Subject: Straight trough section for fibre patch cords

Hello,

We fit out data centres and need a straight, open trough section to carry fibre patch cords above the racks. Fitters lay finished cords in from above, saw sections to any length on site, and must still be able to join the cut piece. We expect to use 20,000 lengths a year.

Each length is 48 in (1,219 mm), to suit our support grid, and may be held only at its ends. It should hold 1,500 cords of 3 mm at half fill. It carries 30 kg/m and may sag 10 mm when first loaded. A 20 N sideways push at a rim should move it no more than 2 mm. One fitter lifts it from a ladder, so keep it under 4 kg. The space is 310 mm wide and 130 mm high.

Our coupler and bracket shells will follow your outline, but these sizes are settled:

- They fasten with M6 T-head screws, head 18 x 10 x 4 mm: two underneath at 176 mm centres, and one on each side 25.5 mm below the top edge. Thumb nuts pull up to 250 N each.
- Couplers take the flat floor and walls in a 4 mm gap. The ends butt on a web, so they must be square within 0.5 degree.
- The snap-on cover grips round rims from outside, 5 mm across and 255 mm over both. It must stay on when the trough is full.

The trough lives indoors at up to 50 °C. It must meet UL 94 V-0, need no earth bonding, and be yellow, also where it has been cut. Nothing inside may snag a cord.

We have extrusion, moulding, sheet-metal, machining and assembly shops, and regular suppliers for tooling, fasteners, coatings, castings and printing.

Regards,
Head of Cable Routing Products

# The design

## What the trough has to survive

- **Full of cords:** 30 kg/m x 1.219 m x 9.81 = 360 N, spread over the floor, with support only at the ends.
- **A push on the rim:** 20 N sideways at mid-length.
- **A tightened screw:** 250 N on one T-head.
- **A saw cut anywhere:** whatever holds the fittings must exist at every point along the length.

The last case shapes the product more than the loads do.

## Decisions

**1. One unchanging section, with the fastening built into it.**
Punched holes are the obvious alternative. A site cut would leave them at the wrong distance from the new end, and the screw heads would sit among the cords. I run four T-shaped slots the full length outside the trough, two below and two at the sides. Any cut end then has the same fastening as a factory end, and the inside stays smooth.

**2. Plastic, coloured through.**
Folded steel of 0.8 mm weighs about 3.4 kg for the bare U (442 mm of girth x 0.8 x 1,219 mm x 7.85 g/cm³), and rails for the screws would take it past 4 kg. Extruded aluminium could meet the mass and would be stiffer. But both metals need earth bonding, and both show bare metal at a cut.

Among plastics I choose rigid PVC with an impact modifier. It is self-extinguishing by nature, where ABS needs flame retardant. Its modulus of about 3,000 MPa also beats ABS at about 2,300 MPa, and this trough is governed by stiffness.

**3. Extrusion.**
20,000 lengths are 24 km a year of one section, which suits a single die. Injection moulding would need a tool over 1.2 m long, and the lips of the slots would lock the part in it.

**4. Width from the cover, depth from the cords.**
The cover fixes 255 mm over the rims. With 5 mm rims flush on the inside, that leaves 245 mm clear at the top. The walls lean out 1 degree, so the clear width just above the lower corners is 242 mm.

1,500 cords of 3 mm at half fill need 1,500 x 7.07 / 0.5 = 21,200 mm², or about 87 mm of depth. I give 100 mm, for about 24,200 mm². Overall height is 116.9 mm, which leaves 13 mm of the headroom free above the rims.

**5. A 3.5 mm floor and 3.2 mm walls.**
The floor bends across its width like a strip resting on the walls:

- Pressure: 360 / (1,219 x 242) = 0.00122 N/mm².
- Stress: 0.00122 x 242² / 8 = 8.9 N·mm per mm; divided by 3.5² / 6, this is 4.4 MPa, a tenth of PVC's yield of about 45 MPa.
- Sag across the width: 5 x 0.00122 x 242⁴ / (384 x 3,000 x 3.5³ / 12) = 5.1 mm.
- Sag along the length, as a beam: about 1.1 mm, with a second moment of 2.5 million mm⁴.

Together that is about 6 mm. A 2.5 mm floor would sag 14 mm across its width alone. A 4 mm floor would have no play in the coupler's 4 mm gap. At 3.5 mm, with 0.3 mm of scatter on the profile, 0.2 mm of play remains.

**6. Large lower corners.**
The inside radius is 13 mm and the outside 16.2 mm, so the thickness stays nearly even round the bend. A 3 mm cord cannot wedge there, and the bending between floor and wall has no sharp notch to start a crack.

**7. Slots that hold a loose screw ready.**
All four slots are alike, so one screw and one gauge serve them all. Each is 25 mm wide and 13.5 mm high over its two 3 mm rails.

- The mouth is 12.5 mm. The 18 mm head catches 2.75 mm under each lip.
- The cavity is 19 mm. The head's diagonal is 20.6 mm, so it jams before it can turn with the nut.
- The head groove is 5 mm high for a 4 mm head. A 2.5 mm rib behind it stops the head from dropping back out of reach.
- A 2.7 mm groove behind each rib avoids a 5.2 mm lump at the root, which would cool late.

The rail is the weak section under a 250 N pull. Each rail takes 125 N at a lever of 3.6 mm with the head pushed to one side. If only the 10 mm of rail beside the head works, that gives 450 / 15 = 30 MPa of bending plus 4 MPa of tension. The rail beyond the head's ends shares the load, so the true stress is lower.

**8. Round rims.**
Each rim is a 5 mm bead, flush inside so that cords do not catch, and 1.8 mm proud outside for the cover's hooks. There are about 7 mm of flat wall between the bead and the side slot for the hooks to close into.

## From compound to boxed length

1. Mix PVC with stabiliser, impact modifier and yellow pigment.
2. Extrude through a streamlined die. The section has no closed hollows, and its small corners are rounded 0.5 to 1 mm.
3. Size it in a vacuum calibrator, then cool it in water. Every slot opens outward, so calibrator fingers can reach in.
4. Saw square to 1,219 mm in clamps that hold the U in shape, and deburr.
5. Check with a slot gauge and a master coupler.

No parts are bought in. Screws, nuts, couplers, brackets and covers belong to the customer's range. The yokes will come from the customer's moulding shop.

## Hanging a run

1. Fix and level the brackets.
2. Saw the trough to length if needed, in a guide that keeps the cut square within 0.5 degree, and smooth the cut.
3. Slide the screws and some spares into the slots while the ends are free, then screw on the yokes.
4. Lower the trough on the brackets and push its end into the coupler, leaving whatever room for growth has been settled at the web.
5. Tighten the thumb nuts.
6. Lay in the cords, then snap on the cover.

## Check against the brief

| Target | Verdict |
|---|---|
| 1,219 mm length | Met |
| Within 310 x 130 mm | Met by the bare trough: 277.9 x 116.9 mm; to be checked with yokes and cover on |
| Under 4 kg | Met by the bare trough: 1,950 mm² x 1,219 mm x 1.43 g/cm³ = 3.4 kg; to be checked with the yokes and their screws |
| 1,500 cords at half fill | Met: about 1,700 |
| Sag of 10 mm when first loaded | Met by calculation at room temperature: about 6 mm; to be tested at 50 °C |
| 2 mm at a rim under 20 N | **Missed:** about 3.7 mm, an estimate to be tested |
| 250 N on a screw | Not shown at 50 °C: about 34 MPa against 45 MPa at room temperature, but yield falls with heat and a tight nut never stops pulling. The 3 mm rails must be thickened unless a sum that counts the rail beyond the head, and then a long warm test, clear them |
| Screw positions, coupler gap, rims | Met in nominal size; to be tried on real fittings before the die is cut |
| Ends square within 0.5 degree | To be checked on the first cuts, in the factory and with the site guide, which is still to be chosen |
| Cover stays on when full | **Missed** with supports only at the ends |
| UL 94 V-0 | To be tested on the chosen compound and on the yokes' plastic |
| 50 °C | Below PVC's softening range; long-term creep to be tested. A length grows about 2.5 mm from 20 to 50 °C, so room for this at the couplers' webs must be settled with the customer |
| No earth bonding, yellow at cuts, nothing to snag | Met, once site cuts are smoothed |

**Rim stiffness.** Even if stiffness grows with the cube of thickness, 2 mm needs everything 1.23 times thicker. That makes the floor 4.3 mm, which will not enter the coupler. So the section stays, and stiff moulded yokes, not modelled yet, must brace it before release: U-shaped pieces round the outside, screwed to all four slots but not to the building. Their number and stiffness have to be worked out for a push anywhere along the rim, within the space of 310 x 130 mm and the 0.6 kg left for lifting. The rim is no handhold: I estimate 28 mm of movement at 150 N.

**Cover.** As the floor sags, its edges tilt by 3.2 x 5.1 / 242 = 0.067 rad, which brings each rim, 100 mm higher, in by about 7 mm at mid-length. The cover has only 1.8 mm to hook on. Another bracket at mid-length, bolted to both bottom slots, would leave an estimated 1.6 mm before creep, but the trough may be held only at its ends. So the yokes must also keep the rims apart over a full floor, which needs a long test at 50 °C before release. A cover that grips both sides of the rim would be safer.

**Creep.** Warm PVC goes on sagging under constant load. The brief limits only the first sag, so the long test on a full trough must show how far this goes before release.

**Late additions.** A head passed in through the mouth cannot turn fully across the slot, so spare screws must be slid in from an end before the yokes go on, whose own screws block the slots.

design.py (build123d, millimetres) builds the pieces and their assembly, and ends with product, the parts list, where each made piece names the folder of its shop programs. Its other words: bodies: what moves as one, the first standing still; order: each copy with the way it comes from, and how far; stands: false if it is held, hung or bolted down; mounted: what a wall, door or bench holds; part_of: the larger machine; carries: the load of its use; yearly: how many are made in a year; spec: the ratings, loads, sizes and flows of such a product.

FILE: design.py
"""Straight fibre channel section: an extruded PVC trough with four T-slots and beaded rims."""
from math import cos, radians, sin, tan

from build123d import *


LENGTH = 1219.2
WIDTH = 277.9           # over the side rails
HEIGHT = 116.9          # from the bottom rails to the top of the beads

# Trough
FLOOR = 3.5
WALL = 3.2
LEAN = 1                # degrees; each wall leans outward
CORNER_R = 13           # inside, between floor and wall
BEAD_D = 5              # flush inside; a cover snaps over it outside

# Each takes M6 T-head screws with a head of 18 x 10 x 4, slid in from a sawn end
SLOT_W = 25             # over both rails
SLOT_H = 13.5
RAIL = 3
MOUTH = 12.5            # between the lips, and between the ribs
LIP = 3.3
HEAD_GROOVE = 5         # takes the screw's head, between lip and rib
RIB = 2.5
SLOT_PITCH = 176        # between the bottom slots
SLOT_DROP = 25.5        # from the top of the bead to the middle of a side slot
TIP_R = 1               # outer corner of a rail
EDGE_R = 0.5            # lips, ribs, grooves and roots

CABLE_LOAD = 360        # 30 kg a metre
SIDE_LOAD = 20          # against a rim

FLOOR_Z = SLOT_H + FLOOR
BEAD_Z = HEIGHT - BEAD_D / 2
# A side slot stands square on the leaning wall, and its upper rail is the widest point.
SLOT_X = WIDTH / 2 - SLOT_H * cos(radians(LEAN)) - SLOT_W / 2 * sin(radians(LEAN))
SLOT_Z = HEIGHT - SLOT_DROP


def on_wall(z, depth=0):
    """The point at height z, so deep under the wall's outer face."""
    return SLOT_X + (z - SLOT_Z) * tan(radians(LEAN)) - depth, z


def slot_section():
    """The two F-shaped rails of a T-slot, and under y = 0 the strip of wall that they grow from."""
    cavity = SLOT_W - 2 * RAIL
    root_groove = SLOT_H - LIP - HEAD_GROOVE - RIB
    standing = (Align.CENTER, Align.MIN)
    with BuildSketch() as slot:
        Rectangle(SLOT_W, SLOT_H, align=standing)
        fillet(slot.vertices().group_by(Axis.Y)[-1], TIP_R)
        Rectangle(SLOT_W + 2 * RAIL, WALL / 2, align=(Align.CENTER, Align.MAX))
        fillet(slot.vertices().group_by(Axis.Y)[1].sort_by(Axis.X)[1:-1], EDGE_R)
        # Mouth and grooves, which leave a lip and a rib on each rail
        Rectangle(MOUTH, SLOT_H, align=standing, mode=Mode.SUBTRACT)
        Rectangle(cavity, root_groove, align=standing, mode=Mode.SUBTRACT)
        with Locations((0, root_groove + RIB)):
            Rectangle(cavity, HEAD_GROOVE, align=standing, mode=Mode.SUBTRACT)
        fillet(slot.vertices().filter_by_position(Axis.X, -cavity / 2, cavity / 2), EDGE_R)
    return slot.sketch


def make_channel():
    slot = slot_section()
    with BuildPart() as channel:
        with BuildSketch(Plane.XZ) as section:
            # Half the floor and one wall
            outer_corner, inner_corner = on_wall(SLOT_H), on_wall(FLOOR_Z, WALL)
            Polygon((0, SLOT_H), outer_corner, on_wall(BEAD_Z), on_wall(BEAD_Z, WALL), inner_corner, (0, FLOOR_Z), align=None)
            fillet(section.vertices().sort_by_distance(outer_corner)[0], CORNER_R + WALL)
            fillet(section.vertices().sort_by_distance(inner_corner)[0], CORNER_R)
            # Rim bead, blended into the wall under it
            with Locations(on_wall(BEAD_Z, WALL - BEAD_D / 2)):
                Circle(BEAD_D / 2)
            fillet(section.vertices().sort_by_distance(on_wall(HEIGHT - BEAD_D))[0], EDGE_R)
            # Bottom slot and side slot
            with Locations(Location((SLOT_PITCH / 2, SLOT_H), 180), Location((SLOT_X, SLOT_Z), -90 - LEAN)):
                add(slot)
            mirror(about=Plane.YZ)
        extrude(amount=LENGTH / 2, both=True)
    return channel.part


if __name__ == "__main__":
    assembly = Compound(children=[
        Location((0, 0, 0)) * make_channel(),  # Channel-1
    ])

product = {
    "name": "Straight fibre channel section 240 x 120 x 1220",
    "yearly": 20000,
    # The compound is rigid PVC with an impact modifier, coloured through
    "pieces": {"Channel": {"folder": "channel", "material": "PVC", "finish": "#f0b01e plastic"}},
    "bodies": {"channel": ["Channel-1"]},
    "order": [{"put": ["Channel-1"]}],
    "part_of": "fibre routing system",
    "stands": False,
    # Brackets and couplers, sold apart, hold it only by its slots and ends, and it spans between them
    "mounted": ["Channel-1"],
    "carries": [{"on": ["Channel-1"], "newtons": CABLE_LOAD}],  # spread evenly over the floor
    # Fixed plant, not swapped in service. Its slots, beads and ends mate with the maker's own fittings, to no standard.
    "spec": {
        "size": [LENGTH, WIDTH, HEIGHT],
        "grams": 3400,
        "loads": [{"on": "Channel-1", "newtons": SIDE_LOAD, "way": [1, 0, 0], "at": [on_wall(BEAD_Z)[0], 0, BEAD_Z]}],
    },
}
